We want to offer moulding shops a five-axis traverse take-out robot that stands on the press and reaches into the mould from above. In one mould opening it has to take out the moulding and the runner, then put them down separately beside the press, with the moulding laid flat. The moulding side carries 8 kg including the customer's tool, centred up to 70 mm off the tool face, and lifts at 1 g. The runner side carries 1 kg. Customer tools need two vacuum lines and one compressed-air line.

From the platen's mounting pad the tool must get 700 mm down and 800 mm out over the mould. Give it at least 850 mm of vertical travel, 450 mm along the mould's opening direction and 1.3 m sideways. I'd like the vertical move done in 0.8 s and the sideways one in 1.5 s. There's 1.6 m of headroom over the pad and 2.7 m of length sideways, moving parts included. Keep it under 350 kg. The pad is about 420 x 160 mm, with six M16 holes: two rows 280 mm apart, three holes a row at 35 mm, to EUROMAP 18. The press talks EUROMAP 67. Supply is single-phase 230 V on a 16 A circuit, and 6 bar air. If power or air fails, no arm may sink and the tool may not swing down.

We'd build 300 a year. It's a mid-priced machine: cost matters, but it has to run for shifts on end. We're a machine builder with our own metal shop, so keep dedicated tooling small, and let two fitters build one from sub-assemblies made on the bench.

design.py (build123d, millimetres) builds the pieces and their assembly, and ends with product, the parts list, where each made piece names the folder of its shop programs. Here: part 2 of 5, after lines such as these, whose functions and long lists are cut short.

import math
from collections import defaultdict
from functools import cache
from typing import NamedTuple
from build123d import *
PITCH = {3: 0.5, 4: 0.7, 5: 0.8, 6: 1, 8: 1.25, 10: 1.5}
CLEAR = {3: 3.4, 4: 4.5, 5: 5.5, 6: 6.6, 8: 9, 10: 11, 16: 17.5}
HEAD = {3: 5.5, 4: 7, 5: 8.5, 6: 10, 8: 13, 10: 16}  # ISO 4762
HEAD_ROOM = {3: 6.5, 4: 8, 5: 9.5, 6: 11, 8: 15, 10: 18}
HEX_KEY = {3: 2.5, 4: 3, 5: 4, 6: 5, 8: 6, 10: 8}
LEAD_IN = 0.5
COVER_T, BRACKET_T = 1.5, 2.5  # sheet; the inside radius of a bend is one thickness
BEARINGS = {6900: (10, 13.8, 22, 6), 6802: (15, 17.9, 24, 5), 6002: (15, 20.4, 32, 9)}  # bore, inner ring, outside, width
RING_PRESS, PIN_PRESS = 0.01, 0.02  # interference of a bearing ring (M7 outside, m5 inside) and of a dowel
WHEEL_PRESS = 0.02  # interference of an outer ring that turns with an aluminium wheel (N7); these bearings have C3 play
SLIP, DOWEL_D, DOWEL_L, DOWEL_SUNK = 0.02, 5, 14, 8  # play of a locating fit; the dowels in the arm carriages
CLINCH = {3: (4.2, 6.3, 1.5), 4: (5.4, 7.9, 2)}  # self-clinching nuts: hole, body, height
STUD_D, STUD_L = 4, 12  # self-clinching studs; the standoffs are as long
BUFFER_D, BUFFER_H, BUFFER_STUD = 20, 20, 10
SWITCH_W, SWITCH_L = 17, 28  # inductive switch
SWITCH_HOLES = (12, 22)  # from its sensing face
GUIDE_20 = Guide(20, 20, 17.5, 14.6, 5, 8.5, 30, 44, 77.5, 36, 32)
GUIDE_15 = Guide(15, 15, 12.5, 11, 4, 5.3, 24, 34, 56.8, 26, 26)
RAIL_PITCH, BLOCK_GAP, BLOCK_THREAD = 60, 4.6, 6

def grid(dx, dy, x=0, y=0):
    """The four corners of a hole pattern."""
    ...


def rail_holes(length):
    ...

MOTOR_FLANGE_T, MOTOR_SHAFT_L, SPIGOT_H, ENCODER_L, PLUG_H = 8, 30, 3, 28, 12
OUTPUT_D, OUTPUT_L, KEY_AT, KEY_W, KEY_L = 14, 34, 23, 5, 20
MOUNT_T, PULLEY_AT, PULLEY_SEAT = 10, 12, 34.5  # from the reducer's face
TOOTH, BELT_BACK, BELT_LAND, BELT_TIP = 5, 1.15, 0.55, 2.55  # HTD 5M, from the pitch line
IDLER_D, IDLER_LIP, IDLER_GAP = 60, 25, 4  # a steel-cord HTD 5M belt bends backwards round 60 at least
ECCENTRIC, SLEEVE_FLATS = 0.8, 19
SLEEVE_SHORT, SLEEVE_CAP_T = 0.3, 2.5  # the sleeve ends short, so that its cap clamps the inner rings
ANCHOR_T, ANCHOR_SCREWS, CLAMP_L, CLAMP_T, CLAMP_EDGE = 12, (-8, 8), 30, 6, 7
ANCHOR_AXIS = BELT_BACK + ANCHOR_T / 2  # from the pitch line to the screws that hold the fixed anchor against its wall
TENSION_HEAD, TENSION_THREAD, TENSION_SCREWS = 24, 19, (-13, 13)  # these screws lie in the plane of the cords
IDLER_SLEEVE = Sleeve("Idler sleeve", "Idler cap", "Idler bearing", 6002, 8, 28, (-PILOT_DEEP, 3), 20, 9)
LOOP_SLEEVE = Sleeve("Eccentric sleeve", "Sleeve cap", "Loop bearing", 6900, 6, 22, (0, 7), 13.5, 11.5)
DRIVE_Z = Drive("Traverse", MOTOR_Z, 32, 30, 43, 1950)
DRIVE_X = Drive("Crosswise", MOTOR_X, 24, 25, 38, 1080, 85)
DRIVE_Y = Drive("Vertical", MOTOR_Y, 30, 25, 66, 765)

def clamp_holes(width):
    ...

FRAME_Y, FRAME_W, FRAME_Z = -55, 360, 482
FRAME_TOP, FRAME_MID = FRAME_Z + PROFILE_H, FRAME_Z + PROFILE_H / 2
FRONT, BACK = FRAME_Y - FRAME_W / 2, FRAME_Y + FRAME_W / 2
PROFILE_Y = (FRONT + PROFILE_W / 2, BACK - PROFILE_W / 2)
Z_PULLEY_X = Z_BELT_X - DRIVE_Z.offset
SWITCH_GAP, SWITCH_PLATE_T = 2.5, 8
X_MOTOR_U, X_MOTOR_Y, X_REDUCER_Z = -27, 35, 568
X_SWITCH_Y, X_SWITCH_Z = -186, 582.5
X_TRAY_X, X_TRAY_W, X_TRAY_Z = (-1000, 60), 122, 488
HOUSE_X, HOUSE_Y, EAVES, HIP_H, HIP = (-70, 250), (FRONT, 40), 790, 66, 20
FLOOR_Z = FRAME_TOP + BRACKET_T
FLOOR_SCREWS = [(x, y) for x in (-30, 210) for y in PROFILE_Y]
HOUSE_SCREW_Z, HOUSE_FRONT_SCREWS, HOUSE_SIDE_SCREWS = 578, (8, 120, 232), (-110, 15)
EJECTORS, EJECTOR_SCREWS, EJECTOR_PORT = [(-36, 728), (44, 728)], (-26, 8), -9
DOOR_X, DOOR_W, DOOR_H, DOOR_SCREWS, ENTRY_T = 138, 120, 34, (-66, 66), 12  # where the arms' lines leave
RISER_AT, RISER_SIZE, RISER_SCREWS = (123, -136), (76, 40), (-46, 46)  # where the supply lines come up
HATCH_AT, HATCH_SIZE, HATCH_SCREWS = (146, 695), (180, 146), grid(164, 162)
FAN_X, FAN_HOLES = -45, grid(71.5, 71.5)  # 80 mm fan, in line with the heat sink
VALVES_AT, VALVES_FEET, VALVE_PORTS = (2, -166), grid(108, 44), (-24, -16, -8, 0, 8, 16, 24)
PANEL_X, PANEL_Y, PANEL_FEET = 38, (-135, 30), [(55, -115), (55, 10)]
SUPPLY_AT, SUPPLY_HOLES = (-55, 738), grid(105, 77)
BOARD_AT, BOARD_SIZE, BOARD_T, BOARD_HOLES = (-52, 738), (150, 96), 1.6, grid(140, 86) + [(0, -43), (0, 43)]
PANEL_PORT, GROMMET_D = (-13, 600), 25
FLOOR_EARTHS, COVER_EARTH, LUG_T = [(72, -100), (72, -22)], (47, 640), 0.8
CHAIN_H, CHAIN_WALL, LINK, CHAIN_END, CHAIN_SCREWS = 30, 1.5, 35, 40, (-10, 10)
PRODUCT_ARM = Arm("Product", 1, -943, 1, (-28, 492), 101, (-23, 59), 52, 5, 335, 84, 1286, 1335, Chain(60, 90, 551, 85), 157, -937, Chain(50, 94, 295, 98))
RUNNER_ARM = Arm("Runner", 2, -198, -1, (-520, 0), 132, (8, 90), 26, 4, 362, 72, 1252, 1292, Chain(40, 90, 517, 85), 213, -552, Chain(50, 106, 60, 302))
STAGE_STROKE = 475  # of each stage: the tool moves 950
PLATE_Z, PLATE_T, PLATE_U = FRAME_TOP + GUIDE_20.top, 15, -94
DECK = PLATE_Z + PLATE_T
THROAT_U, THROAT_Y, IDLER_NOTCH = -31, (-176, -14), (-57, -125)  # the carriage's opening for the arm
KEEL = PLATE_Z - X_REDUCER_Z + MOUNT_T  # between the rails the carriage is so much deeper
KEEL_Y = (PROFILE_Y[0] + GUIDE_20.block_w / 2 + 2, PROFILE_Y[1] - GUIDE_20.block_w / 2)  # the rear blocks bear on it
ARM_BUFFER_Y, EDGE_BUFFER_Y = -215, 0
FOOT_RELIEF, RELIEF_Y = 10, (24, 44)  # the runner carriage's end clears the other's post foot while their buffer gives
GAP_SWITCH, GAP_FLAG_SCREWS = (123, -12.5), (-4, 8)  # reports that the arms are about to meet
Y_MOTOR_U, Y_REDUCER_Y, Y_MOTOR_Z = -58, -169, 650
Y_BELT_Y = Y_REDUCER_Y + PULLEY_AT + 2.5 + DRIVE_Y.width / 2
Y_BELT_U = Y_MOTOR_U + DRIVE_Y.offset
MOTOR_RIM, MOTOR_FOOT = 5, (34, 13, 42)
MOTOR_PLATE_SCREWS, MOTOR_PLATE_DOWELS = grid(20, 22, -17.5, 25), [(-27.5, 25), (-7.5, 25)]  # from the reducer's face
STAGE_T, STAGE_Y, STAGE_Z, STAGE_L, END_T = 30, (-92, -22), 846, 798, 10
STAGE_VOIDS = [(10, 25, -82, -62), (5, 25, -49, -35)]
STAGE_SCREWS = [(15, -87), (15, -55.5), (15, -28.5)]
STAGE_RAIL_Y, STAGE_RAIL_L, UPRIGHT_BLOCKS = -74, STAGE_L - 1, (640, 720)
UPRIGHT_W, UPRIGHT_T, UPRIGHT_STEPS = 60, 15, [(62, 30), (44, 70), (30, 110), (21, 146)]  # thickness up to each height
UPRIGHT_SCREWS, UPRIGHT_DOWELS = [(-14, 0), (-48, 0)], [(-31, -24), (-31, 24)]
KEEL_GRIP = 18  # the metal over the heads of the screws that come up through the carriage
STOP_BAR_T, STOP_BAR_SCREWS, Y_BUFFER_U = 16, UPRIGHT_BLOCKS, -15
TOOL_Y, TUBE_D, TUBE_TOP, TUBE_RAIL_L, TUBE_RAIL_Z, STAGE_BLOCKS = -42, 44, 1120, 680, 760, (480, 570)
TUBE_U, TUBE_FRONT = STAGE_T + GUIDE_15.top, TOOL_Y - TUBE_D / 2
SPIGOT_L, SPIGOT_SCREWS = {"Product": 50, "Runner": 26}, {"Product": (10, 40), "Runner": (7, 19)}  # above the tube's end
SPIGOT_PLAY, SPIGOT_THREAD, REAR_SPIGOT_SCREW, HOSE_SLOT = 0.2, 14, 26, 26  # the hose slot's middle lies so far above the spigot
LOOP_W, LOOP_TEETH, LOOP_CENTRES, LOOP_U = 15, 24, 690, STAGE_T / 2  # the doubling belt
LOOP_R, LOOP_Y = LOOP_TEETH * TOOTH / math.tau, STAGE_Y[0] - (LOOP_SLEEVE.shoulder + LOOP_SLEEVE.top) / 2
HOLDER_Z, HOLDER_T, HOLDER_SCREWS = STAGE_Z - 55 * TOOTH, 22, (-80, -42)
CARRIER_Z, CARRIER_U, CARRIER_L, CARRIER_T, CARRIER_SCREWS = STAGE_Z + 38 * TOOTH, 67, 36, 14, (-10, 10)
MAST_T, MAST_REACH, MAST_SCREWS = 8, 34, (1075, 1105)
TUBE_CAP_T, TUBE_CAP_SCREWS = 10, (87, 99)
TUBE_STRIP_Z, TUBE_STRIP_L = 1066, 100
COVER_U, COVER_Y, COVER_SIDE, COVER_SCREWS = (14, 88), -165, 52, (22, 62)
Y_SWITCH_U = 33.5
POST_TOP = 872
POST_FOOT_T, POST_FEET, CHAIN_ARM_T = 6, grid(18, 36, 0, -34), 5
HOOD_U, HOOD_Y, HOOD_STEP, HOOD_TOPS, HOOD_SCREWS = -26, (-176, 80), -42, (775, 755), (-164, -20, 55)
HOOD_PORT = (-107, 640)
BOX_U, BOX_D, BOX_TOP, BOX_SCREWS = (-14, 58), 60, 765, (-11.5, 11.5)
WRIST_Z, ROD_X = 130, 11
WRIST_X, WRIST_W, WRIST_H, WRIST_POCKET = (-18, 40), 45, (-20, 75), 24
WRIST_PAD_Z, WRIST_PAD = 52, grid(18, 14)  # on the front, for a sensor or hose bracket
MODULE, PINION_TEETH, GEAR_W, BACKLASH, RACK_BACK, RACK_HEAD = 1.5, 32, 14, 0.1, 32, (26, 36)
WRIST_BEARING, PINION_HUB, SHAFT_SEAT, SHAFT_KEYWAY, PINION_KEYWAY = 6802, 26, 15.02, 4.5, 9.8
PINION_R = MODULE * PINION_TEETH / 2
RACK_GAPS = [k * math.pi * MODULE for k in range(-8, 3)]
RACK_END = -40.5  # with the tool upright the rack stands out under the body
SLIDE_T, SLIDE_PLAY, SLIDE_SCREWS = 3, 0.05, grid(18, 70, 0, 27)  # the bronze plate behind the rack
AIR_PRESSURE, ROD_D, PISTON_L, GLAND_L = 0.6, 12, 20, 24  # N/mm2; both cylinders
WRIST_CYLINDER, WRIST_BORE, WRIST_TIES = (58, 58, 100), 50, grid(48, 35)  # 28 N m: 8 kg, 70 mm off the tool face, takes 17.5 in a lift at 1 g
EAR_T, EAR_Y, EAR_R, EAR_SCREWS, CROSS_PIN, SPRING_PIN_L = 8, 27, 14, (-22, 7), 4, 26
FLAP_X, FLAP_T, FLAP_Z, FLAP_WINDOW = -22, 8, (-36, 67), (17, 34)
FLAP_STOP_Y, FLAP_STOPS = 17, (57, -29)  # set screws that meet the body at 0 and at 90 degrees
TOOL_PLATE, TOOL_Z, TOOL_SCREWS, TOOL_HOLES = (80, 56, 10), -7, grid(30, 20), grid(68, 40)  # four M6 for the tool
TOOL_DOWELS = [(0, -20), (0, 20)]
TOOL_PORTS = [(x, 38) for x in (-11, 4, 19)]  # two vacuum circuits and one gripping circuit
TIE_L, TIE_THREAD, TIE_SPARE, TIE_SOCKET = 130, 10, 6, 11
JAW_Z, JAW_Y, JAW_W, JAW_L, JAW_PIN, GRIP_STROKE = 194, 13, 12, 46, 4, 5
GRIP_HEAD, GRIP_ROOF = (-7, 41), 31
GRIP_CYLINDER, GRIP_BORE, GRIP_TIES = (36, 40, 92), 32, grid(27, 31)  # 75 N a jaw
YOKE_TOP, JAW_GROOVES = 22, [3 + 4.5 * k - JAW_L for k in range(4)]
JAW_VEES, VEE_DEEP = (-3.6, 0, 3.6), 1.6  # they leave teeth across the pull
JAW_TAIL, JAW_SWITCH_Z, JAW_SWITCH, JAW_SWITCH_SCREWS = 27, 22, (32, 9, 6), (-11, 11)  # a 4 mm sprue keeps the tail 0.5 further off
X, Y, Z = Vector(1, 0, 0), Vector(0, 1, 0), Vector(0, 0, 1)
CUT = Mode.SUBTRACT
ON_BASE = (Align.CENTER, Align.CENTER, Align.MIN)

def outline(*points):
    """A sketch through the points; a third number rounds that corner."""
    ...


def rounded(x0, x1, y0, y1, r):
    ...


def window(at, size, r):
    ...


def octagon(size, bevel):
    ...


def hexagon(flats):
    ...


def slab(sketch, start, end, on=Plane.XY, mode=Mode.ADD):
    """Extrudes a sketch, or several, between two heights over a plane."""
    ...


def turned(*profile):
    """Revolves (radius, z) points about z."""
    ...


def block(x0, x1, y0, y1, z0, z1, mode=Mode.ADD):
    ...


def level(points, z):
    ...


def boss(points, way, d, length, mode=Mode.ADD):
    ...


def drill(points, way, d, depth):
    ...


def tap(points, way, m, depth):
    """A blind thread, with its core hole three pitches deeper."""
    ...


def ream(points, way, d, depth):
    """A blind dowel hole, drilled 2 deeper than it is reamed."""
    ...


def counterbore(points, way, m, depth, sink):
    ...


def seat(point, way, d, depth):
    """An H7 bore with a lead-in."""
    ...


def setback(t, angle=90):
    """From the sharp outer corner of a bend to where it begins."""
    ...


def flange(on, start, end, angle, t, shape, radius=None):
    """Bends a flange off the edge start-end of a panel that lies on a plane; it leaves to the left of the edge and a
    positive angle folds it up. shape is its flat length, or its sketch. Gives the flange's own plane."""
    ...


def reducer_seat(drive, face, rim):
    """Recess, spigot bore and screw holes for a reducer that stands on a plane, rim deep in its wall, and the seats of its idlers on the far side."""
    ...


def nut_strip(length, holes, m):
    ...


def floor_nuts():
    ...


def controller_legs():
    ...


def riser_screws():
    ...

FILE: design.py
def make_housing_floor():
    t, s = BRACKET_T, setback(BRACKET_T)
    x0, x1, y0, y1 = HOUSE_X[0] + COVER_T + s, HOUSE_X[1] - COVER_T - s, FRONT + COVER_T + s, HOUSE_Y[1] - 4
    with BuildPart() as floor:
        slab(outline((x0 + 3, y0), (x1 - 3, y0), (x1 - 3, y0 + 3), (x1, y0 + 3), (x1, y1), (x1 - 8, y1), (x1 - 8, BACK - 2, 5),
                     (x0 + 8, BACK - 2, 5), (x0 + 8, y1), (x0, y1), (x0, y0 + 3), (x0 + 3, y0 + 3)), 0, t)
        for start, end in (((x1 - 3, y0), (x0 + 3, y0)), ((x0, y0 + 3), (x0, y1)), ((x1, y1), (x1, y0 + 3))):
            flange(Plane.XY, start, end, 90, t, 19)
        slab(rounded(Z_PULLEY_X - 42, Z_PULLEY_X + 42, FRAME_Y - 42, FRAME_Y + 52, 5), 0, t, mode=CUT)  # traverse motor
        slab(window(RISER_AT, RISER_SIZE, 10), 0, t, mode=CUT)
        drill([(*VALVES_AT, 0)], Z, 24, t)
        drill(level(FLOOR_SCREWS, 0), Z, CLEAR[5], t)
        drill(level(controller_legs(), 0), Z, CLEAR[4], t)
        drill(level(floor_nuts() + riser_screws(), 0), Z, CLINCH[4][0], t)
        drill(level(FLOOR_EARTHS, 0), Z, STUD_D, t)
        z = HOUSE_SCREW_Z - FRAME_TOP
        drill([(x, y0, z) for x in HOUSE_FRONT_SCREWS], -Y, CLINCH[4][0], s)
        drill([(HOUSE_X[0], y, z) for y in HOUSE_SIDE_SCREWS], X, CLINCH[4][0], HOUSE_X[1] - HOUSE_X[0])
    return floor.part


def hip_sketch(width, length, draw):
    """A facet of the hipped top, drawn in at each side from its bend on."""
    return outline((0, 0), (width, 0), (width - draw, length), (draw, length))


def make_housing_wrap():
    """Front, top and back of the housing in one sheet; its origin is at the foot of the front."""
    t, depth = COVER_T, HOUSE_Y[1] - FRONT
    x0, x1 = HOUSE_X[0] + t + 0.3, HOUSE_X[1] - t - 0.3
    wall = EAVES - FRAME_TOP - setback(t, HIP)
    hip = HIP_H / math.cos(math.radians(HIP)) - setback(t, HIP) - setback(t, 90 - HIP)
    roof = depth - 2 * HIP_H * math.tan(math.radians(HIP)) - 2 * setback(t, 90 - HIP)
    draw = HIP_H * math.tan(math.radians(HIP)) - 0.3
    ridge = x1 - x0 - 2 * draw
    with BuildPart() as wrap:
        block(x0, x1, 0, t, 0, wall)
        on = flange(Plane((0, 0, 0), -X, Y), (-x1, wall), (-x0, wall), HIP, t, hip_sketch(x1 - x0, hip, draw))
        on = flange(on, (draw, hip), (draw + ridge, hip), 90 - HIP, t, roof)
        on = flange(on, (0, roof), (ridge, roof), 90 - HIP, t, hip_sketch(ridge, hip, -draw))
        flange(on, (-draw, hip), (ridge + draw, hip), HIP, t, wall - BRACKET_T - 0.5)
        drill([(x, 0, HOUSE_SCREW_Z - FRAME_TOP) for x in HOUSE_FRONT_SCREWS], Y, CLEAR[4], t)
        drill([(x, 0, z + a - FRAME_TOP) for x, z in EJECTORS for a in EJECTOR_SCREWS], Y, CLINCH[3][0], t)
        drill([(x, 0, z + EJECTOR_PORT - FRAME_TOP) for x, z in EJECTORS], Y, 19, t)
        x, z = HATCH_AT[0], HATCH_AT[1] - FRAME_TOP
        slab([window((DOOR_X, 0), (DOOR_W, 2 * DOOR_H), 8), window((x, z), HATCH_SIZE, 8)], -depth, t - depth, Plane.XZ, CUT)
        drill([(x + a, depth, z + b) for a, b in HATCH_SCREWS], -Y, CLINCH[4][0], t)
        drill([(COVER_EARTH[0], depth, COVER_EARTH[1] - FRAME_TOP)], -Y, STUD_D, t)
    return wrap.part


def make_hatch():
    """Carries the fan; behind it lie the board's plugs"""
    chords = [(y, math.sqrt(38 ** 2 - y ** 2)) for y in range(-32, 33, 8)]
    with BuildPart() as hatch:
        slab(window((0, 0), (HATCH_SIZE[0] + 12, HATCH_SIZE[1] + 32), 6), 0, COVER_T)
        slab([window((FAN_X, y), (2 * half, 5), 2) for y, half in chords], 0, COVER_T, mode=CUT)
        drill(level(HATCH_SCREWS, 0), Z, CLEAR[4], COVER_T)
        drill([(FAN_X + x, y, 0) for x, y in FAN_HOLES], Z, 5.8, COVER_T)
    return hatch.part


def housing_side(vents):
    t, half = COVER_T, (HOUSE_Y[1] - FRONT) / 2
    wall, hip = EAVES - FRAME_TOP - setback(t, HIP), HIP_H / math.cos(math.radians(HIP)) - setback(t, HIP)
    with BuildPart() as side:
        block(-half, half, 0, wall, 0, t)
        flange(Plane.XY, (-half, wall), (half, wall), HIP, t, hip_sketch(2 * half, hip, hip * math.sin(math.radians(HIP))))
        drill([((y - FRONT - half) * (-1 if vents else 1), HOUSE_SCREW_Z - FRAME_TOP, 0) for y in HOUSE_SIDE_SCREWS], Z, CLEAR[4], t)
        if vents:
            slab([rounded(x - 25, x + 25, z - 2.5, z + 2.5, 2) for x in (-60, 0, 60) for z in range(50, 130, 12)], 0, t, mode=CUT)
    return side.part


def make_housing_side():
    return housing_side(False)


def make_vented_side():
    return housing_side(True)


def make_control_panel():
    """Carries the 24 V supply and the interface board inside the housing"""
    t, s, (y0, y1) = BRACKET_T, setback(BRACKET_T), PANEL_Y
    with BuildPart() as panel:
        block(s, 26, y0, y1, 0, t)
        flange(Plane.XY, (s, y0), (s, y1), 90, t, EAVES - FLOOR_Z - s)
        drill([(x - PANEL_X, y, 0) for x, y in PANEL_FEET], Z, CLEAR[4], t)
        drill([(0, PANEL_PORT[0], PANEL_PORT[1] - FLOOR_Z)], X, GROMMET_D, t)
        for (y, z), holes, d in ((SUPPLY_AT, SUPPLY_HOLES, CLEAR[3]), (BOARD_AT, BOARD_HOLES, CLINCH[3][0])):
            drill([(0, y + a, z + b - FLOOR_Z) for a, b in holes], X, d, t)
    return panel.part


def bare_board():
    with BuildPart() as board:
        Box(*BOARD_SIZE, BOARD_T, align=ON_BASE)
        drill(level(BOARD_HOLES, 0), Z, 3.2, BOARD_T)
    return board.part


def make_interface_board():
    return bare_board()


def make_interlock_board():
    return bare_board()


# ================================================================ belt drives
def idler(width):
    """Runs on the belt's back; z = 0 is the end toward its wall, and two bearings sit against the lip."""
    r, bore, end, lip, c = IDLER_D / 2, (BEARINGS[IDLER_SLEEVE.bearing][2] - WHEEL_PRESS) / 2, width + 1, IDLER_SLEEVE.shoulder - IDLER_GAP, LEAD_IN
    with BuildPart() as wheel:
        turned((IDLER_LIP / 2, 0), (r - c, 0), (r, c), (r, end - c), (r - c, end), (bore + c, end), (bore, end - c), (bore, lip), (IDLER_LIP / 2, lip))
    return wheel.part


def make_idler():
    return idler(DRIVE_Y.width)


def make_wide_idler():
    return idler(DRIVE_Z.width)


def sleeve(size, offset):
    """The fixed axle of a wheel; its bearings slide on (g6)."""
    r, end, rim, collar = BEARINGS[size.bearing][0] / 2 - 0.005, size.top - SLEEVE_SHORT, (size.foot_d - SLIP) / 2, size.shoulder_d / 2
    low, high = size.foot
    turned((0, low), (rim, low), (rim, high), (collar, high), (collar, size.shoulder), (r, size.shoulder), (r, end - 0.3), (r - 0.3, end), (0, end))
    drill([(offset, 0, low)], Z, size.bore, end - low)


def make_idler_sleeve():
    with BuildPart() as pin:
        sleeve(IDLER_SLEEVE, 0)
    return pin.part


def make_eccentric_sleeve():
    """Turned about its screw by a spanner on its foot, it tensions the doubling belt."""
    with BuildPart() as pin:
        sleeve(LOOP_SLEEVE, ECCENTRIC)
        for side in (-1, 1):
            block(-SLEEVE_FLATS, SLEEVE_FLATS, side * SLEEVE_FLATS / 2, side * SLEEVE_FLATS, *LOOP_SLEEVE.foot, CUT)
    return pin.part


def sleeve_cap(size):
    with BuildPart() as cap:
        Cylinder(size.shoulder_d / 2, SLEEVE_CAP_T, align=ON_BASE)
        drill([(0, 0, 0)], Z, size.bore, SLEEVE_CAP_T)
    return cap.part


def make_sleeve_cap():
    return sleeve_cap(LOOP_SLEEVE)


def make_idler_cap():
    return sleeve_cap(IDLER_SLEEVE)


def anchor(width):
    """The belt's back lies on z = 0; two screws draw the end at -x against its wall."""
    half = width / 2 + CLAMP_EDGE
    with BuildPart() as body:
        block(-CLAMP_L / 2, CLAMP_L / 2, -half, half, -ANCHOR_T, 0)
        drill(level(clamp_holes(width), 0), -Z, 4, ANCHOR_T)
        tap([(-CLAMP_L / 2, y, -ANCHOR_T / 2) for y in ANCHOR_SCREWS], X, 5, 18)
    return body.part


def make_belt_anchor():
    return anchor(DRIVE_Y.width)


def make_wide_belt_anchor():
    return anchor(DRIVE_Z.width)


def tensioner(width):
    """The belt's back lies on z = 0; the head at -x takes two screws in line with the cords, which only pull."""
    half, head = width / 2 + CLAMP_EDGE, -CLAMP_L / 2 - TENSION_HEAD
    with BuildPart() as body:
        block(head, CLAMP_L / 2, -half, half, -ANCHOR_T, 0)
        block(head, -CLAMP_L / 2, -half, half, 0, BELT_BACK + CLAMP_T)
        drill(level(clamp_holes(width), 0), -Z, 4, ANCHOR_T)
        tap([(head, y, BELT_BACK) for y in TENSION_SCREWS], X, 5, TENSION_THREAD)
    return body.part


def make_belt_tensioner():
    return tensioner(DRIVE_Y.width)


def make_wide_belt_tensioner():
    return tensioner(DRIVE_Z.width)


def belt_clamp(width):
    """Its ribs, on z = 0, bear between six teeth of the belt."""
    half = width / 2 + CLAMP_EDGE
    with BuildPart() as clamp:
        block(-CLAMP_L / 2, CLAMP_L / 2, -half, half, 0, CLAMP_T)
        with GridLocations(TOOTH, 1, CLAMP_L // TOOTH, 1):
            Box(3.2, 2 * half, BELT_TIP - BELT_LAND + 0.1, align=ON_BASE, mode=CUT)
        drill(level(clamp_holes(width), 0), Z, CLEAR[4], CLAMP_T)
    return clamp.part


def make_belt_clamp():
    return belt_clamp(DRIVE_Y.width)


def make_wide_belt_clamp():
    return belt_clamp(DRIVE_Z.width)


def make_narrow_belt_clamp():
    return belt_clamp(LOOP_W)


# ================================================================ arm carriages
def post_y(arm):
    """The face that carries the fixed end of an arm's chain."""
    return TUBE_FRONT + 2 * arm.chain.radius


def carriage_block_screws(arm):
    return [p for u in arm.blocks for y in PROFILE_Y for p in grid(GUIDE_20.hole_x, GUIDE_20.hole_y, u, y)]


def under_motor_plate(points):
    return [(Y_MOTOR_U + u, Y_REDUCER_Y + y) for u, y in points]


def under_upright(points):
    return [(u - GUIDE_20.top, STAGE_RAIL_Y + y) for u, y in points]


def carriage_dowels():
    return under_motor_plate(MOTOR_PLATE_DOWELS) + under_upright(UPRIGHT_DOWELS)


def box_screws():
    return [sum(BOX_U) / 2 + u for u in BOX_SCREWS]


def carriage(arm):
    """A C-shaped body that spans both rails, open toward the other arm; its deep keel takes the arm's moment."""
    y0, y1, end, (notch_u, notch_y) = FRONT - 2, BACK + 2, arm.plate_end, IDLER_NOTCH
    deep = KEEL + PLATE_T
    rear = [(end, y1, 3)] if arm is PRODUCT_ARM else [(end, RELIEF_Y[0], 3), (end - FOOT_RELIEF, RELIEF_Y[1], 8.5), (end - FOOT_RELIEF, y1, 3)]
    with BuildPart() as plate:
        slab(outline((PLATE_U, y0, 3), (end, y0, 3), (end, THROAT_Y[0], 3), (notch_u, THROAT_Y[0], 8.5), (notch_u, notch_y, 8.5), (THROAT_U, notch_y, 3),
                     (THROAT_U, THROAT_Y[1], 8.5), (end, THROAT_Y[1], 3), *rear, (PLATE_U, y1, 3)), -KEEL, PLATE_T)
        slab(outline((PLATE_U, y0), (end, y0), (end, KEEL_Y[0]), (PLATE_U + 24, KEEL_Y[0]), (PLATE_U, KEEL_Y[0] + 20)), -KEEL, 0, mode=CUT)
        slab(outline((36, THROAT_Y[1]), (end, THROAT_Y[1]), (end, 50), (60, 50, 20), (36, 10, 20)), -KEEL, 0, mode=CUT)
        block(PLATE_U, end, KEEL_Y[1], y1, -KEEL, 0, CUT)
        reducer_seat(DRIVE_X, Plane((X_MOTOR_U, X_MOTOR_Y, X_REDUCER_Z - PLATE_Z), Y * arm.hand, Z), DECK - X_REDUCER_Z)
        counterbore(level(carriage_block_screws(arm), PLATE_T), -Z, 5, PLATE_T, 8)
        counterbore(level(under_motor_plate(MOTOR_PLATE_SCREWS), -KEEL), Z, 6, deep, deep - KEEL_GRIP)
        counterbore(level(under_upright(UPRIGHT_SCREWS), -KEEL), Z, 10, deep, deep - KEEL_GRIP)
        ream(level(carriage_dowels(), PLATE_T), -Z, DOWEL_D - PIN_PRESS, DOWEL_SUNK)
        tap([(u, LOOP_Y, -KEEL) for u in HOLDER_SCREWS], Z, 6, 15)
        tap([(arm.chain_u + u, post_y(arm) + y, PLATE_T) for u, y in POST_FEET], -Z, 5, PLATE_T)
        tap([(Y_SWITCH_U, THROAT_Y[0] - y, PLATE_T) for y in SWITCH_HOLES], -Z, 3, 9)
        tap([(PLATE_U, X_SWITCH_Y, X_SWITCH_Z + z - PLATE_Z) for z in SWITCH_HOLES], X, 3, 9)
        tap([(PLATE_U, y, PLATE_T / 2) for y in HOOD_SCREWS], X, 4, 8)
        tap([(u, y0, PLATE_T / 2) for u in box_screws()], Y, 4, 8)
        if arm is PRODUCT_ARM:
            tap([(end, y, PLATE_T / 2) for y in GAP_FLAG_SCREWS], -X, 4, 8)
            tap([(PLATE_U, EDGE_BUFFER_Y, PLATE_T / 2)], X, 6, 12)
        else:
            tap([(GAP_SWITCH[0], GAP_SWITCH[1] + y, PLATE_T) for y in SWITCH_HOLES], -Z, 3, 9)
            tap([(end, ARM_BUFFER_Y, PLATE_T / 2)], -X, 6, 12)
            mirror(about=Plane.XZ, mode=Mode.REPLACE)
    return plate.part


def make_product_carriage():
    return carriage(PRODUCT_ARM)


def make_runner_carriage():
    return carriage(RUNNER_ARM)


def make_gap_flag():
    """Reaches from the product carriage's end past the switch on the runner carriage"""
    t, root, top = BRACKET_T, GAP_SWITCH[1] - SWITCH_GAP + BRACKET_T, PLATE_T + SWITCH_W
    with BuildPart() as flag:
        block(root, GAP_FLAG_SCREWS[1] + 7, 0, top, 0, t)
        flange(Plane.XY, (root, 0), (root, top), 90, t, 30)
        drill([(x, PLATE_T / 2, 0) for x in GAP_FLAG_SCREWS], Z, CLEAR[4], t)
    return flag.part


def make_motor_plate():
    """Stands on a carriage with the vertical drive; it has a foot at either edge, so it serves both arms."""
    sole, (length, thick, reach), (idler_x, idler_y) = Y_MOTOR_Z - DECK, MOTOR_FOOT, DRIVE_Y.idlers[1]
    lug = IDLER_SLEEVE.foot_d / 2 + 3
    half = [(-length, sole), (8, sole, 10.5), (22, round(idler_y + lug), 14), (idler_x + lug, round(idler_y + lug), 16)]
    with BuildPart() as plate:
        slab(outline(*[(x, -y, *r) for x, y, *r in half], *half[::-1]), -MOUNT_T, MOTOR_RIM)
        reducer_seat(DRIVE_Y, Plane.XY, MOTOR_RIM)
        for side in (-1, 1):
            block(-length, 0, side * (sole - thick), side * sole, -reach, -MOUNT_T)
            drill([(x, side * sole, -z) for x, z in MOTOR_PLATE_SCREWS], Y * -side, 6, thick)
            drill([(x, side * sole, -z) for x, z in MOTOR_PLATE_DOWELS], Y * -side, DOWEL_D + SLIP, thick)
    return plate.part


def upright_block_screws():
    return [(y, z - DECK) for at in UPRIGHT_BLOCKS for y, z in grid(GUIDE_20.hole_y, GUIDE_20.hole_x, 0, at)]


def make_upright():
    """A stepped buttress that holds the first stage's guide blocks on its face x = 0"""
    half, (base, _), (_, top) = UPRIGHT_W / 2, UPRIGHT_STEPS[0], UPRIGHT_STEPS[-1]
    back = [(-base, 0)]
    for (thick, z), (thinner, _) in zip(UPRIGHT_STEPS, UPRIGHT_STEPS[1:]):
        back += [(-thick, z), (-thinner, z + 6, 10.5)]
    with BuildPart() as upright:
        slab(outline((0, top), (0, 0), *back, (back[-1][0], top)), -half, half, Plane.XZ)
        drill([(0, y, z) for y, z in upright_block_screws()], -X, CLEAR[5], UPRIGHT_T)
        drill([(-UPRIGHT_T, y, z) for y, z in upright_block_screws()], -X, HEAD_ROOM[5], base)
        tap(level(UPRIGHT_SCREWS, 0), Z, 10, 19)
        ream(level(UPRIGHT_DOWELS, 0), Z, DOWEL_D + SLIP, DOWEL_L - DOWEL_SUNK + 1)
        for side in (-1, 1):
            tap([(-UPRIGHT_T / 2, side * half, z - DECK) for z in STOP_BAR_SCREWS], Y * -side, 6, 16)
    return upright.part


def stop_bar_ends():
    return STAGE_Z - STAGE_L / 2 + BUFFER_H, STAGE_Z + STAGE_L / 2 - STAGE_STROKE - BUFFER_H


def make_stop_bar():
    """Its buffers meet the first stage's end plates"""
    low, high = (z - DECK for z in stop_bar_ends())
    u0, u1, back = Y_BUFFER_U - 10, Y_BUFFER_U + 9, -GUIDE_20.top - UPRIGHT_T
    with BuildPart() as bar:
        slab(outline((u0, low), (u1, low), (u1, high), (back, high), (back, 25), (u0, 25, 7)), -STOP_BAR_T / 2, STOP_BAR_T / 2)
        drill([(back + UPRIGHT_T / 2, z - DECK, -STOP_BAR_T / 2) for z in STOP_BAR_SCREWS], Z, CLEAR[6], STOP_BAR_T)
        tap([(Y_BUFFER_U, low, 0)], Y, 6, 12)
        tap([(Y_BUFFER_U, high, 0)], -Y, 6, 12)
    return bar.part


def make_belt_holder():
    """Ties one run of the doubling belt to the carriage's keel; its heel meets the crosswise buffer"""
    face, half, top = LOOP_U - LOOP_R - BELT_BACK, LOOP_W / 2 + CLAMP_EDGE, PLATE_Z - KEEL - HOLDER_Z
    with BuildPart() as holder:
        slab(outline((face, CLAMP_L / 2), (THROAT_U + 8, CLAMP_L / 2), (THROAT_U + 8, top, 7), (PLATE_U, top), (PLATE_U, top - HOLDER_T), (face, top - HOLDER_T, 10)), -half, half)
        tap([(face, a, b) for a, b in clamp_holes(LOOP_W)], -X, 4, 10)
        drill([(u, top, 0) for u in HOLDER_SCREWS], -Y, CLEAR[6], HOLDER_T)
    return holder.part


def drive_hood(arm):
    """Covers both drives of a carriage: a wall over the plate's edge, with a front, a back and a stepped top."""
    t, s, (y0, y1) = COVER_T, setback(COVER_T), HOOD_Y
    high, low = (z - DECK for z in HOOD_TOPS)
    depth = HOOD_U - PLATE_U + t - s
    a, b, c, d, e = y0 + s, y1 - s, high - s, low - s, HOOD_STEP
    with BuildPart() as hood:
        slab(outline((a + 2, -PLATE_T), (b - 2, -PLATE_T), (b - 2, 0.5), (b, 0.5), (b, d), (e + 2, d), (e + 2, d - 2), (e, d - 2), (e, c), (a, c), (a, 0.5), (a + 2, 0.5)), 0, t)
        front = flange(Plane.XY, (a, 0.5), (a, c), 90, t, depth)
        flange(Plane.XY, (a, c), (e, c), 90, t, depth)
        flange(Plane.XY, (e + 2, d), (b, d), 90, t, depth)
        flange(Plane.XY, (b, d), (b, 0.5), 90, t, depth)
        slab(rounded(Y_MOTOR_Z - DECK - 33, 118, 4, depth + 10, 8), 0, t, front, CUT)  # reducer and cables
        drill([(y, -PLATE_T / 2, 0) for y in HOOD_SCREWS], Z, CLEAR[4], t)
        drill([(HOOD_PORT[0], HOOD_PORT[1] - DECK, 0)], Z, 9, t)  # for the grease gun
        if arm is PRODUCT_ARM:
            drill([(EDGE_BUFFER_Y, -PLATE_T / 2, 0)], Z, CLEAR[6], t)
        else:
            mirror(about=Plane.XZ, mode=Mode.REPLACE)
    return hood.part


def make_product_hood():
    return drive_hood(PRODUCT_ARM)


def make_runner_hood():
    return drive_hood(RUNNER_ARM)


def make_switch_hood():
    """Guards the gap between arm and carriage, and the arm-up switch."""
    t, s = COVER_T, setback(COVER_T)
    half, top = (BOX_U[1] - BOX_U[0]) / 2 - s, BOX_TOP - DECK - s
    with BuildPart() as hood:
        slab(outline((2 - half, -PLATE_T), (half - 2, -PLATE_T), (half - 2, 0.5), (half, 0.5), (half, top), (-half, top), (-half, 0.5), (2 - half, 0.5)), 0, t)
        for start, end in (((-half, 0.5), (-half, top)), ((-half, top), (half, top)), ((half, top), (half, 0.5))):
            flange(Plane.XY, start, end, 90, t, BOX_D - s)
        drill([(u, -PLATE_T / 2, 0) for u in BOX_SCREWS], Z, CLEAR[4], t)
    return hood.part


def cross_chain_top(arm):
    return X_TRAY_Z + 2 * arm.cross_chain.radius


def chain_root(arm):
    """The height of the screws at the fixed end of an arm's chain, over the post's foot."""
    return arm.arch - arm.chain.fixed + CHAIN_END / 2 - DECK - POST_FOOT_T


def make_post_foot():
    with BuildPart() as foot:
        slab(rounded(-37, 37, -62, 9, 3), 0, POST_FOOT_T)
        drill(level(POST_FEET, 0), Z, CLEAR[5], POST_FOOT_T)
    return foot.part


def chain_post(arm):
    """A channel that holds and guides the fixed run of an arm's chain, which lies on z = 0."""
    t, half, top, wall = BRACKET_T, arm.chain.width / 2, POST_TOP - DECK - POST_FOOT_T, Plane.XY.offset(-BRACKET_T)
    with BuildPart() as post:
        block(-half, half, 0, top, -t, 0)
        flange(wall, (-half, 0), (-half, top), 90, t, outline((0, 0), (top, 0), (top, 12), (94, 32), (0, 32)))
        flange(wall, (half, top), (half, 0), 90, t, outline((0, 0), (top, 0), (top, 32), (top - 94, 32), (0, 12)))
        drill([(u, chain_root(arm), 0) for u in CHAIN_SCREWS], -Z, CLINCH[4][0], t)
    return post.part


def make_product_chain_post():
    return chain_post(PRODUCT_ARM)


def make_runner_chain_post():
    return chain_post(RUNNER_ARM)


def chain_arm(arm):
    """Reaches from the chain post to the moving end of the crosswise chain."""
    t, s, half = CHAIN_ARM_T, setback(CHAIN_ARM_T), CHAIN_END / 2
    lane = arm.lane - post_y(arm) - BRACKET_T
    with BuildPart() as bracket:
        slab(outline((-half, s), (half, s), (half, lane + 25, 4), (-half, lane + 25, 4)), 0, t)
        flange(Plane.XY, (half, s), (-half, s), 90, t, 26)
        drill([(0, lane + y, 0) for y in CHAIN_SCREWS], Z, 4, t)
    return bracket.part


def make_product_chain_arm():
    return chain_arm(PRODUCT_ARM)


def make_runner_chain_arm():
    return chain_arm(RUNNER_ARM)


# ================================================================ telescopic arms
def stage_section():
    return rounded(0, STAGE_T, *STAGE_Y, 2).cut(*[rounded(*void, 2) for void in STAGE_VOIDS]).face()


def stage_block_screws():
    return [(y, z - STAGE_Z) for at in STAGE_BLOCKS for y, z in grid(GUIDE_15.hole_y, GUIDE_15.hole_x, TOOL_Y, at)]

def make_first_stage():
    """Drilled alike at both ends: turned over, it serves the other arm."""
    half = STAGE_L / 2
    with BuildPart() as stage:
        slab(stage_section(), -half, half)
        drill([(0, STAGE_RAIL_Y, z) for z in rail_holes(STAGE_RAIL_L)], X, GUIDE_20.screw, 10)
        for end in (-1, 1):
            drill([(0, y, end * z) for y, z in stage_block_screws()], X, CLEAR[4], STAGE_T)
            drill([(LOOP_U + ECCENTRIC, STAGE_Y[0], end * LOOP_CENTRES / 2)], Y, 6, 10)
            tap(level(STAGE_SCREWS, end * half), Z * -end, 5, 12)
    return stage.part


def stage_anchor_screws():
    return [(Y_BELT_U - ANCHOR_AXIS, Y_BELT_Y + y) for y in ANCHOR_SCREWS] + [(Y_BELT_U, Y_BELT_Y + y) for y in TENSION_SCREWS]


def make_stage_end():
    front, side, back = COVER_Y + COVER_T, COVER_U[1] - COVER_T, Y_BUFFER_U - 5
    with BuildPart() as plate:
        slab(outline((-6, front, 2), (side, front, 3), (side, -80, 3), (STAGE_T + 3, -80, 7), (STAGE_T + 3, STAGE_Y[1], 2), (back, STAGE_Y[1], 8), (back, STAGE_Y[0], 10)), -END_T / 2, END_T / 2)
        drill(level(STAGE_SCREWS + stage_anchor_screws(), -END_T / 2), Z, CLEAR[5], END_T)
        tap([(u, front, 0) for u in COVER_SCREWS], Y, 4, 8)
    return plate.part


def arm_flag_z():
    return DECK + SWITCH_W / 2 - STAGE_Z


def arm_cover(arm):
    """Hides the doubling belt and carries the flag for the arm-up switch."""
    t, edge, half = COVER_T, COVER_U[1] - setback(COVER_T), STAGE_L / 2 + END_T
    with BuildPart() as cover:
        block(COVER_U[0], edge, -half, half, -t, 0)
        flange(Plane.XY.offset(-t), (edge, half), (edge, -half), -90, t, COVER_SIDE - setback(t))
        drill([(u, end * (half - END_T / 2), 0) for u in COVER_SCREWS for end in (-1, 1)], -Z, CLEAR[4], t)
        drill([(Y_SWITCH_U, arm.hand * arm_flag_z(), 0)], -Z, CLEAR[4], t)
    return cover.part


def make_product_arm_cover():
    return arm_cover(PRODUCT_ARM)


def make_runner_arm_cover():
    return arm_cover(RUNNER_ARM)


def make_arm_flag():
    """Faces the arm-up switch when the arm is home"""
    with BuildPart() as flag:
        Cylinder(8, COVER_Y - THROAT_Y[0] - 2, align=ON_BASE)
        drill([(0, 0, 0)], Z, 4, 10)
    return flag.part


def tube_strip_screws():
    return [*(CARRIER_Z + z for z in CARRIER_SCREWS), *MAST_SCREWS]


def make_tube_strip():
    """Lies inside a second stage and takes the screws of its belt carrier and mast"""
    return nut_strip(TUBE_STRIP_L, [z - TUBE_STRIP_Z for z in tube_strip_screws()], 5)


def second_stage(arm):
    """The tube that carries a tool and its hoses; its origin is the middle of its lower end."""
    w, h, length, slot = arm.tube_w / 2, TUBE_D / 2, TUBE_TOP - arm.tube_end, SPIGOT_L[arm.name] + HOSE_SLOT
    with BuildPart() as tube:
        with BuildSketch():
            Rectangle(arm.tube_w, TUBE_D)
            Rectangle(arm.tube_w - 2 * arm.tube_wall, TUBE_D - 2 * arm.tube_wall, mode=CUT)
        extrude(amount=length)
        drill([(-w, 0, TUBE_RAIL_Z + z - arm.tube_end) for z in rail_holes(TUBE_RAIL_L)], X, GUIDE_15.screw, arm.tube_wall)
        drill([(arm.hand * w, 0, z) for z in SPIGOT_SCREWS[arm.name]], X * -arm.hand, CLEAR[6], arm.tube_wall)
        drill([(CARRIER_U - TUBE_U - w, -h, z - arm.tube_end) for z in tube_strip_screws()], Y, CLEAR[5], arm.tube_wall)
        slab(rounded(arm.tube_wall + 1 - w, w - arm.tube_wall - 1, slot - 20, slot + 20, 6), -h, arm.tube_wall - h, Plane.XZ, CUT)
        if arm is PRODUCT_ARM:
            drill([(0, h, REAR_SPIGOT_SCREW)], -Y, CLEAR[6], arm.tube_wall)
        else:  # window for threading the hoses
            slab(rounded(-11, 11, -20, 50, 11), w - arm.tube_wall, w, Plane.YZ, CUT)
            mirror(about=Plane.XZ, mode=Mode.REPLACE)
    return tube.part


def make_product_tube():
    return second_stage(PRODUCT_ARM)


def make_runner_tube():
    return second_stage(RUNNER_ARM)


def make_belt_carrier():
    """Ties the other run of the doubling belt to the second stage"""
    face, tip = LOOP_U + LOOP_R + BELT_BACK, LOOP_Y - LOOP_W / 2 - CLAMP_EDGE
    with BuildPart() as carrier:
        slab(outline((face, tip), (face + 17, tip), (face + 17, TUBE_FRONT - CARRIER_T, 7), (CARRIER_U + 10, TUBE_FRONT - CARRIER_T), (CARRIER_U + 10, TUBE_FRONT), (face, TUBE_FRONT)), -CARRIER_L / 2, CARRIER_L / 2)
        tap([(face, LOOP_Y + b, a) for a, b in clamp_holes(LOOP_W)], X, 4, 10)
        drill([(CARRIER_U, TUBE_FRONT, z) for z in CARRIER_SCREWS], -Y, CLEAR[5], CARRIER_T)
    return carrier.part


def mast(arm):
    """Carries the moving end of an arm's chain above the tube, whose top is at y = 0."""
    u0, u1, top = arm.chain_u - arm.chain.width / 2, arm.chain_u + MAST_REACH, arm.mast_top - TUBE_TOP
    foot, neck = MAST_SCREWS[0] - 12 - TUBE_TOP, TUBE_U + arm.tube_w
    with BuildPart() as plate:
        slab(outline((TUBE_U, foot, 3), (neck, foot, 3), (neck, 0, 4), (u1, 0, 3), (u1, top, 4), (u0, top, 4)), -MAST_T / 2, MAST_T / 2)
        drill([(CARRIER_U, z - TUBE_TOP, -MAST_T / 2) for z in MAST_SCREWS], Z, CLEAR[5], MAST_T)
        drill([(arm.chain_u + u, arm.arch - arm.chain.moving + CHAIN_END / 2 - TUBE_TOP, -MAST_T / 2) for u in CHAIN_SCREWS], Z, 4, MAST_T)
        if arm is RUNNER_ARM:
            drill([(u, TUBE_CAP_T / 2, -MAST_T / 2) for u in TUBE_CAP_SCREWS], Z, CLEAR[4], MAST_T)
    return plate.part


def make_product_mast():
    return mast(PRODUCT_ARM)


def make_runner_mast():
    return mast(RUNNER_ARM)


def make_tube_cap():
    """Lies on the runner arm's tube behind its mast, and leads the hoses in."""
    arm = RUNNER_ARM
    with BuildPart() as cap:
        slab(rounded(TUBE_U, arm.chain_u + MAST_REACH, TUBE_FRONT, TUBE_FRONT + TUBE_D, 2), -TUBE_CAP_T / 2, TUBE_CAP_T / 2)
        slab(window((TUBE_U + arm.tube_w / 2, TOOL_Y), (arm.tube_w - 2 * arm.tube_wall, TUBE_D - 2 * arm.tube_wall), 5.5), -TUBE_CAP_T / 2, TUBE_CAP_T / 2, mode=CUT)
        tap([(u, TUBE_FRONT, 0) for u in TUBE_CAP_SCREWS], Y, 4, 9)
    return cap.part


# ================================================================ wrist
def adapter_t(arm):
    """From the top of an arm's air cylinder to the end of its tube."""
    return arm.tube_end - (WRIST_Z + WRIST_H[1] + WRIST_CYLINDER[2] if arm.hand > 0 else JAW_Z + GRIP_HEAD[1] + GRIP_CYLINDER[2])


def tie_seat(cylinder):
    """How far above a cylinder the nuts of its tie rods sit."""
    return TIE_L - TIE_THREAD - TIE_SPARE - cylinder[2]


def adapter(arm, cylinder, ties):
    """The spigot that fills an arm's tube, its corners cut back for the nuts of the cylinder's tie rods."""
    t, w, h = adapter_t(arm), arm.tube_w / 2 - arm.tube_wall, TUBE_D / 2 - arm.tube_wall
    top, room = t + SPIGOT_L[arm.name], TIE_SOCKET / 2 + 0.5
    slab(rounded(SPIGOT_PLAY - w, w, SPIGOT_PLAY - h, h, 1), t, top)
    slab([window((x + math.copysign(room, x), y + math.copysign(room, y)), (4 * room, 4 * room), room) for x, y in ties], t, top, mode=CUT)
    tap([(w, 0, t + z) for z in SPIGOT_SCREWS[arm.name]], -X, 6, SPIGOT_THREAD)
    drill(level(ties, t), -Z, CLEAR[4], t)
    drill(level(ties, t), -Z, TIE_SOCKET, t - tie_seat(cylinder))


def make_wrist_adapter():
    t = adapter_t(PRODUCT_ARM)
    with BuildPart() as body:
        slab(outline((-32, -29, 3), (32, -29, 3), (32, 47, 3), (-18, 47, 3), (-32, 29, 3)), 0, t)
        adapter(PRODUCT_ARM, WRIST_CYLINDER, WRIST_TIES)
        tap([(-32, y, t - 8) for y in (-7, 7)], X, 4, 8)  # for a hose clip
        tap([(0, TUBE_D / 2 - PRODUCT_ARM.tube_wall, t + REAR_SPIGOT_SCREW)], -Y, 6, SPIGOT_THREAD)
        drill(level(TOOL_PORTS, 0), Z, 5 - PITCH[5], t)
        drill(level(TOOL_PORTS, 0), Z, 5, 7)
        drill(level(TOOL_PORTS, t), -Z, 5, 7)
    return body.part


def make_wrist_body():
    (x0, x1), (z0, z1), half = WRIST_X, WRIST_H, WRIST_W / 2
    _, _, outside, width = BEARINGS[WRIST_BEARING]
    with BuildPart() as body:
        slab(outline((x0, z0, -x0), (x1, z0, 6), (x1, z1), (x0, z1)), -half, half, Plane.XZ)
        block(x0, RACK_BACK + SLIDE_PLAY + SLIDE_T, -WRIST_POCKET / 2, WRIST_POCKET / 2, z0, z1, CUT)
        drill([(0, -half, 0)], Y, outside - 3, WRIST_W)
        for side in (-1, 1):
            seat((0, side * half, 0), Y * -side, outside - RING_PRESS, width)
        drill([(ROD_X, -half, WRIST_PAD_Z)], Y, CLEAR[6], 7)
        tap([(ROD_X + x, -half, WRIST_PAD_Z + z) for x, z in WRIST_PAD], Y, 3, 6)
        drill([(PINION_R + 4, -half, -10)], Y, 3.4, half)  # grease hole
        drill([(x1, y, z) for y, z in SLIDE_SCREWS], -X, CLEAR[3], x1 - RACK_BACK)
        tap([(ROD_X + x, y, z1) for x, y in WRIST_TIES], -Z, 4, 12)
    return body.part


def make_rack_slide():
    """Takes the thrust of the teeth from the rack's back"""
    half = WRIST_POCKET / 2 - 0.2
    with BuildPart() as slide:
        slab(rounded(-half, half, WRIST_H[0] + 1, WRIST_H[1] - 1, 1), 0, SLIDE_T)
        drill(level(SLIDE_SCREWS, 0), Z, 3, SLIDE_T)
    return slide.part


def gear_sketch():
    """Involute teeth of 20 degrees, one of them on +x."""
    pressure = math.radians(20)
    base, root, tip = PINION_R * math.cos(pressure), PINION_R - 1.25 * MODULE, PINION_R + MODULE

    def flank(tooth, side, r):
        roll = math.acos(min(base / r, 1))
        half = (math.pi * MODULE / 2 - BACKLASH) / (2 * PINION_R) + math.tan(pressure) - pressure - math.tan(roll) + roll
        angle = tooth * math.tau / PINION_TEETH + side * half
        return r * math.cos(angle), r * math.sin(angle)

    radii = [base + (tip - base) * k / 4 for k in range(5)]
    with BuildSketch() as gear:
        with BuildLine():
            for k in range(PINION_TEETH):
                for side in (-1, 1):
                    Spline(*[flank(k, side, r) for r in radii])
                Line(flank(k, -1, tip), flank(k, 1, tip))
                Polyline(flank(k, 1, base), flank(k, 1, root), flank(k + 1, -1, root), flank(k + 1, -1, base))
        make_face()
    return gear.sketch.face()


def make_wrist_pinion():
    teeth, half = gear_sketch(), WRIST_POCKET / 2 - 0.2
    with BuildPart() as pinion:
        slab(teeth, -GEAR_W / 2, GEAR_W / 2)
        boss([(0, 0, -half)], Z, PINION_HUB, 2 * half)
        seat((0, 0, half), -Z, SHAFT_SEAT, 2 * half)
        block(0, PINION_KEYWAY, -KEY_W / 2, KEY_W / 2, -half, half, CUT)  # keyway, DIN 6885
    return pinion.part


def make_wrist_shaft():
    half, r = EAR_Y + EAR_T / 2, (BEARINGS[WRIST_BEARING][0] + RING_PRESS) / 2
    with BuildPart() as shaft:
        turned((0, -half), (r - LEAD_IN, -half), (r, LEAD_IN - half), (r, half - LEAD_IN), (r - LEAD_IN, half), (0, half))
        slab(window((0, 0), (KEY_W, KEY_L), KEY_W / 2), SHAFT_KEYWAY, r + 1, Plane.YZ, CUT)  # keyway, DIN 6885
        drill([(-r, 0, z) for z in (-EAR_Y, EAR_Y)], X, CROSS_PIN, 2 * r)
    return shaft.part


def make_wrist_rack():
    tip, root, flank = PINION_R - MODULE, PINION_R + 1.25 * MODULE, math.tan(math.radians(20))
    wide, narrow = math.pi * MODULE / 4 + MODULE * flank, math.pi * MODULE / 4 - 1.25 * MODULE * flank
    low, high = RACK_HEAD
    with BuildPart() as rack:
        slab(outline((tip, RACK_END), (RACK_BACK, RACK_END), (RACK_BACK, high), (ROD_X - 7, high), (ROD_X - 7, low), (tip, low, 3.5)), -GEAR_W / 2, GEAR_W / 2)
        slab([outline((tip, y - wide), (root, y - narrow), (root, y + narrow), (tip, y + wide)) for y in RACK_GAPS], -GEAR_W / 2, GEAR_W / 2, mode=CUT)
        drill([(ROD_X, high, 0)], -Y, 8, high - low)
    return rack.part


def make_flap_ear():
    with BuildPart() as ear:
        slab(outline((FLAP_X, EAR_R), (EAR_R, EAR_R, EAR_R), (EAR_R, -8, EAR_R), (0, -42, 4), (FLAP_X, -42)), -EAR_T / 2, EAR_T / 2)
        seat((0, 0, EAR_T / 2), -Z, SHAFT_SEAT, EAR_T)
        drill([(EAR_R, 0, 0)], -X, CROSS_PIN, EAR_R - FLAP_X)
        tap([(FLAP_X, z, 0) for z in EAR_SCREWS], X, 4, 10)
    return ear.part


def flap_screws():
    return [(y, z) for y in (-EAR_Y, EAR_Y) for z in EAR_SCREWS]


def make_flap():
    half = EAR_Y + 6
    with BuildPart() as flap:
        slab(rounded(-half, half, *FLAP_Z, 3), 0, FLAP_T)
        counterbore(level(flap_screws(), FLAP_T), -Z, 4, FLAP_T, 4.4)
        slab(window((0, 0), FLAP_WINDOW, 4.5), 0, FLAP_T, mode=CUT)  # room for the pinion
        drill([(y, TOOL_Z + z, 0) for y, z in TOOL_SCREWS], Z, 6, FLAP_T)
        drill([(-FLAP_STOP_Y, z, 0) for z in FLAP_STOPS], Z, 5, FLAP_T)
    return flap.part


def make_tool_plate():
    w, h, t = TOOL_PLATE
    with BuildPart() as plate:
        slab(rounded(-w / 2, w / 2, -h / 2, h / 2, 5), 0, t)
        counterbore(level(TOOL_SCREWS, t), -Z, 6, t, 6)
        drill(level(TOOL_DOWELS, 0), Z, DOWEL_D + SLIP, t)
        drill(level(TOOL_HOLES, 0), Z, 6, t)
        drill([(-FLAP_STOP_Y, FLAP_STOPS[1] - TOOL_Z, 0)], Z, CLEAR[5], t)  # to reach the stop screw
    return plate.part


# ================================================================ sprue gripper
def make_gripper_adapter():
    w, h, t = 24, 28, adapter_t(RUNNER_ARM)
    with BuildPart() as body:
        slab(rounded(-w, w, -h, h, 3), 0, t)
        adapter(RUNNER_ARM, GRIP_CYLINDER, GRIP_TIES)
        tap([(-w, y, z) for y, z in grid(12, 14, 0, t / 2)], X, 4, 8)  # for hose clips
        tap([(0, -h, t / 2 + z) for z in (-7, 7)], Y, 4, 8)
    return body.part


def make_gripper_head():
    w, h, (z0, z1) = GRIP_CYLINDER[0] / 2, GRIP_CYLINDER[1] / 2, GRIP_HEAD
    with BuildPart() as head:
        block(-w, w, -h, h, z0, z1)
        block(-JAW_W / 2 - 0.1, JAW_W / 2 + 0.1, -h, h, z0, GRIP_ROOF, CUT)
        drill([(0, 0, z1)], -Z, ROD_D + 1, z1 - z0)
        tap(level(GRIP_TIES, z1), -Z, 4, 12)
        tap([(-w, y, z) for y, z in grid(16, 16, 0, 21)], X, 3, 6)  # for a sprue deflector
        tap([(x, -h, JAW_SWITCH_Z) for x in JAW_SWITCH_SCREWS], Y, 3, 7)
        drill([(-w, y, 0) for y in (-JAW_Y, JAW_Y)], X, JAW_PIN - PIN_PRESS, 2 * w)
    return head.part


def make_gripper_yoke():
    """Screws on the rod; the pin through its tongue works both jaws"""
    with BuildPart() as yoke:
        block(-5, 5, 9, YOKE_TOP, -JAW_W / 2, JAW_W / 2)
        slab(outline((-5, 9), (-5, -5, 5), (5, -5, 5), (5, 9)), -1.9, 1.9)
        drill([(0, 0, -2)], Z, CROSS_PIN - PIN_PRESS, 4)
        tap([(0, YOKE_TOP, 0)], -Y, 6, 7.5)
    return yoke.part


def make_jaw():
    """Turns about its origin; the forked lever, a third as thick, passes the other jaw's, and the tail faces the jaw switch."""
    shut, half, fork = 0.1 - JAW_Y, JAW_W / 2, CROSS_PIN / 2 + 0.05
    with BuildPart() as jaw:
        slab(outline((6, JAW_TAIL, 1), (3.5, JAW_TAIL, 1), (2, 6, 4.5), (-6, 6), (-6, -17, 5), (shut, -26), (shut, -JAW_L), (2, -JAW_L, 2), (6, -22, 10)), -half, half)
        slab(outline((0, 6), (-JAW_Y - 4, 6, 2), (-JAW_Y - 4, -5.5, 2), (-6, -5.5, 1.5), (-6, -8), (0, -8)), 2, half)
        slab(rounded(-JAW_Y - 8, fork + 0.5 - JAW_Y, -fork, fork, fork), 2, half, mode=CUT)
        drill([(0, 0, -half)], Z, JAW_PIN + 0.04, JAW_W)
        drill([(shut - 1, y, -half) for y in JAW_GROOVES], Z, 4, JAW_W)  # grooves in which the sprue lies
        slab([outline((shut, z - VEE_DEEP), (shut + VEE_DEEP, z), (shut, z + VEE_DEEP)) for z in JAW_VEES], 20, JAW_L, Plane.XZ, CUT)
    return jaw.part


# ================================================================ bought parts
def make_cap_screw(m, length):
    r, c = HEAD[m] / 2, m / 10
    with BuildPart() as screw:
        turned((0, -length), (m / 2 - c, -length), (m / 2, c - length), (m / 2, 0), (r, 0), (r, m - c), (r - c, m), (0, m))
        slab(hexagon(HEX_KEY[m]), 0.45 * m, m, mode=CUT)
    return screw.part


def make_button_screw(m, length):
    r, h = {4: 3.8, 6: 5.25}[m], 0.55 * m
    with BuildPart() as screw:
        turned((0, -length), (0.4 * m, -length), (m / 2, 0.1 * m - length), (m / 2, 0), (r, 0), (r, 0.15 * h), (0.75 * r, 0.75 * h, m / 2), (0.42 * r, h), (0, h))
        slab(hexagon(0.6 * m), 0.4 * h, h, mode=CUT)
    return screw.part


def make_tapping_screw(d, length):
    with BuildPart() as screw:
        turned((0, -length), (d / 2, d / 2 - length), (d / 2, 0), (0.95 * d, 0), (0.95 * d, 0.7 * d, d / 2), (0, 0.7 * d))
        block(-2, 2, -0.4, 0.4, 1.2, d, CUT)
        block(-0.4, 0.4, -2, 2, 1.2, d, CUT)
    return screw.part


def make_ring(bore, outside, width):
    """A washer, or one ring of a ball bearing."""
    with BuildPart() as ring:
        turned((bore / 2, 0), (outside / 2, 0), (outside / 2, width), (bore / 2, width))
    return ring.part


def make_inner_ring(number):
    bore, middle, _, width = BEARINGS[number]
    return make_ring(bore, middle, width)


def make_outer_ring(number):
    _, middle, outside, width = BEARINGS[number]
    return make_ring(middle + 0.1, outside, width)


def make_nut(m, flats, height):
    with BuildPart() as nut:
        slab(hexagon(flats), 0, height)
        drill([(0, 0, 0)], Z, m, height)
    return nut.part


def make_nylon_nut():
    with BuildPart() as nut:
        slab(hexagon(7), 0, 3.2)
        turned((0, 3.2), (3.3, 3.2), (2.8, 5), (0, 5))
        drill([(0, 0, 0)], Z, 4, 5)
    return nut.part


def make_tie_rod():
    with BuildPart() as rod:
        boss([(0, 0, 0)], -Z, 4, TIE_L)
    return rod.part


def make_slot_nut(m):
    with BuildPart() as nut:
        block(-8, 8, -5.5, 5.5, -5, 0)
        block(-8, 8, -3, 3, 0, 1)
        drill([(0, 0, 1)], -Z, m, 6)
    return nut.part


def make_set_screw(m, length):
    with BuildPart() as screw:
        turned((0, -length), (0.38 * m, -length), (m / 2, 0.12 * m - length), (m / 2, 0), (0, 0))
        slab(hexagon(m / 2), -0.6 * m, 0, mode=CUT)
    return screw.part


def make_clinch_nut(m):
    hole, body, height = CLINCH[m]
    with BuildPart() as nut:
        turned((m / 2, -0.9), (hole / 2, -0.9), (hole / 2, 0), (body / 2, 0), (body / 2, height), (m / 2, height))
    return nut.part


def make_clinch_stud():
    r = STUD_D / 2
    with BuildPart() as stud:
        turned((0, 0), (r, 0), (r, STUD_L - LEAD_IN), (r - LEAD_IN, STUD_L), (0, STUD_L))
    return stud.part


def make_standoff():
    return make_ring(3, CLINCH[3][0], STUD_L)


def make_spring_pin():
    r, length, wall = CROSS_PIN / 2, SPRING_PIN_L, 0.8
    with BuildPart() as pin:
        turned((r - wall, 0), (r - wall / 2, 0), (r, -wall), (r, wall - length), (r - wall / 2, -length), (r - wall, -length))
        block(-0.18, 0.18, -r, 0, -length, 0, CUT)
    return pin.part


def make_dowel(d, length):
    with BuildPart() as pin:
        Cylinder(d / 2, length, align=ON_BASE)
        chamfer(pin.edges().filter_by(GeomType.CIRCLE), d / 10)
    return pin.part


def make_key(size):
    with BuildPart() as key:
        slab(rounded(-KEY_L / 2, KEY_L / 2, -size / 2, size / 2, size / 2), 0, size)
    return key.part


def make_buffer():
    with BuildPart() as buffer:
        turned((0, -BUFFER_STUD), (3, -BUFFER_STUD), (3, 0), (BUFFER_D / 2, 0), (BUFFER_D / 2, BUFFER_H, 5), (0, BUFFER_H))
    return buffer.part


def rail_section(guide, play=0):
    w, n, h = guide.width / 2 + play, guide.waist / 2 + play, guide.height
    half = [(w, 0), (w, 0.3 * h), (n, 0.45 * h), (n, 0.6 * h), (w, 0.75 * h), (w, h - 1), (w - 1, h + play)]
    return outline(*half, *[(-y, z) for y, z in half[::-1]])


def make_rail(guide, length):
    with BuildPart() as rail:
        slab(rail_section(guide), -length / 2, length / 2, Plane.YZ)
        counterbore([(x, 0, guide.height) for x in rail_holes(length)], -Z, guide.screw, guide.height, guide.sink)
    return rail.part


def make_guide_block(guide):
    x, y = guide.block_l / 2, guide.block_w / 2
    with BuildPart() as runner:
        block(12 - x, x - 12, -y, y, BLOCK_GAP, guide.top)
        block(-x, x, 0.7 - y, y - 0.7, BLOCK_GAP, guide.top - 1.2)  # end caps and wipers
        slab(rail_section(guide, 0.08), -x, x, Plane.YZ, CUT)
        drill(level(grid(guide.hole_x, guide.hole_y), guide.top), -Z, guide.screw, BLOCK_THREAD)
    return runner.part


def motor_holes(motor):
    return grid(motor.circle / math.sqrt(2), motor.circle / math.sqrt(2))


def motor_plugs(motor):
    """The mouths of a motor's power and encoder plugs, which face its flange."""
    return [(motor.body / 2 + PLUG_H / 2, y, z) for y, z in ((-12, motor.stator - 24), (12, motor.stator + motor.brake + 2))]


def motor_plug(mouth):
    x, y, z = mouth
    block(x - PLUG_H / 2 - 1, x + PLUG_H / 2, y - 8, y + 8, z, z + 22)


def make_stator(motor):
    """z = 0 is the flange's face."""
    with BuildPart() as stator:
        slab(octagon(motor.body, 7), MOTOR_FLANGE_T, motor.stator)
        drill(level(motor_holes(motor), MOTOR_FLANGE_T), Z, HEAD[motor.screw] + 4, motor.stator)  # flutes for the screws
        slab(octagon(motor.flange, 3), 0, MOTOR_FLANGE_T)
        boss([(0, 0, 0)], -Z, motor.spigot - 0.03, SPIGOT_H)
        motor_plug(motor_plugs(motor)[0])
        drill(level(motor_holes(motor), 0), Z, CLEAR[motor.screw], MOTOR_FLANGE_T)
        drill([(0, 0, -SPIGOT_H)], Z, motor.shaft + 0.1, motor.stator + SPIGOT_H)
        drill([(0, 0, 14)], Z, motor.body / 2 + 1, motor.stator - 28)
    return stator.part


def make_rotor(motor):
    r, core, end = motor.shaft / 2, motor.body / 4, motor.stator + motor.brake + 10
    with BuildPart() as rotor:
        turned((0, -MOTOR_SHAFT_L), (r - LEAD_IN, -MOTOR_SHAFT_L), (r, LEAD_IN - MOTOR_SHAFT_L), (r, 14.1), (core, 14.1), (core, motor.stator - 14.1), (r, motor.stator - 14.1), (r, end), (0, end))
        slab(rounded(-2.5, 2.5, 3 - MOTOR_SHAFT_L, -8, 2.5), 0, r + 2, Plane.YZ)  # the key that it comes with
    return rotor.part


def make_brake(motor):
    with BuildPart() as brake:
        slab(octagon(motor.body, 16), motor.stator, motor.stator + motor.brake)
        drill([(0, 0, motor.stator)], Z, motor.shaft + 0.1, motor.brake)
    return brake.part
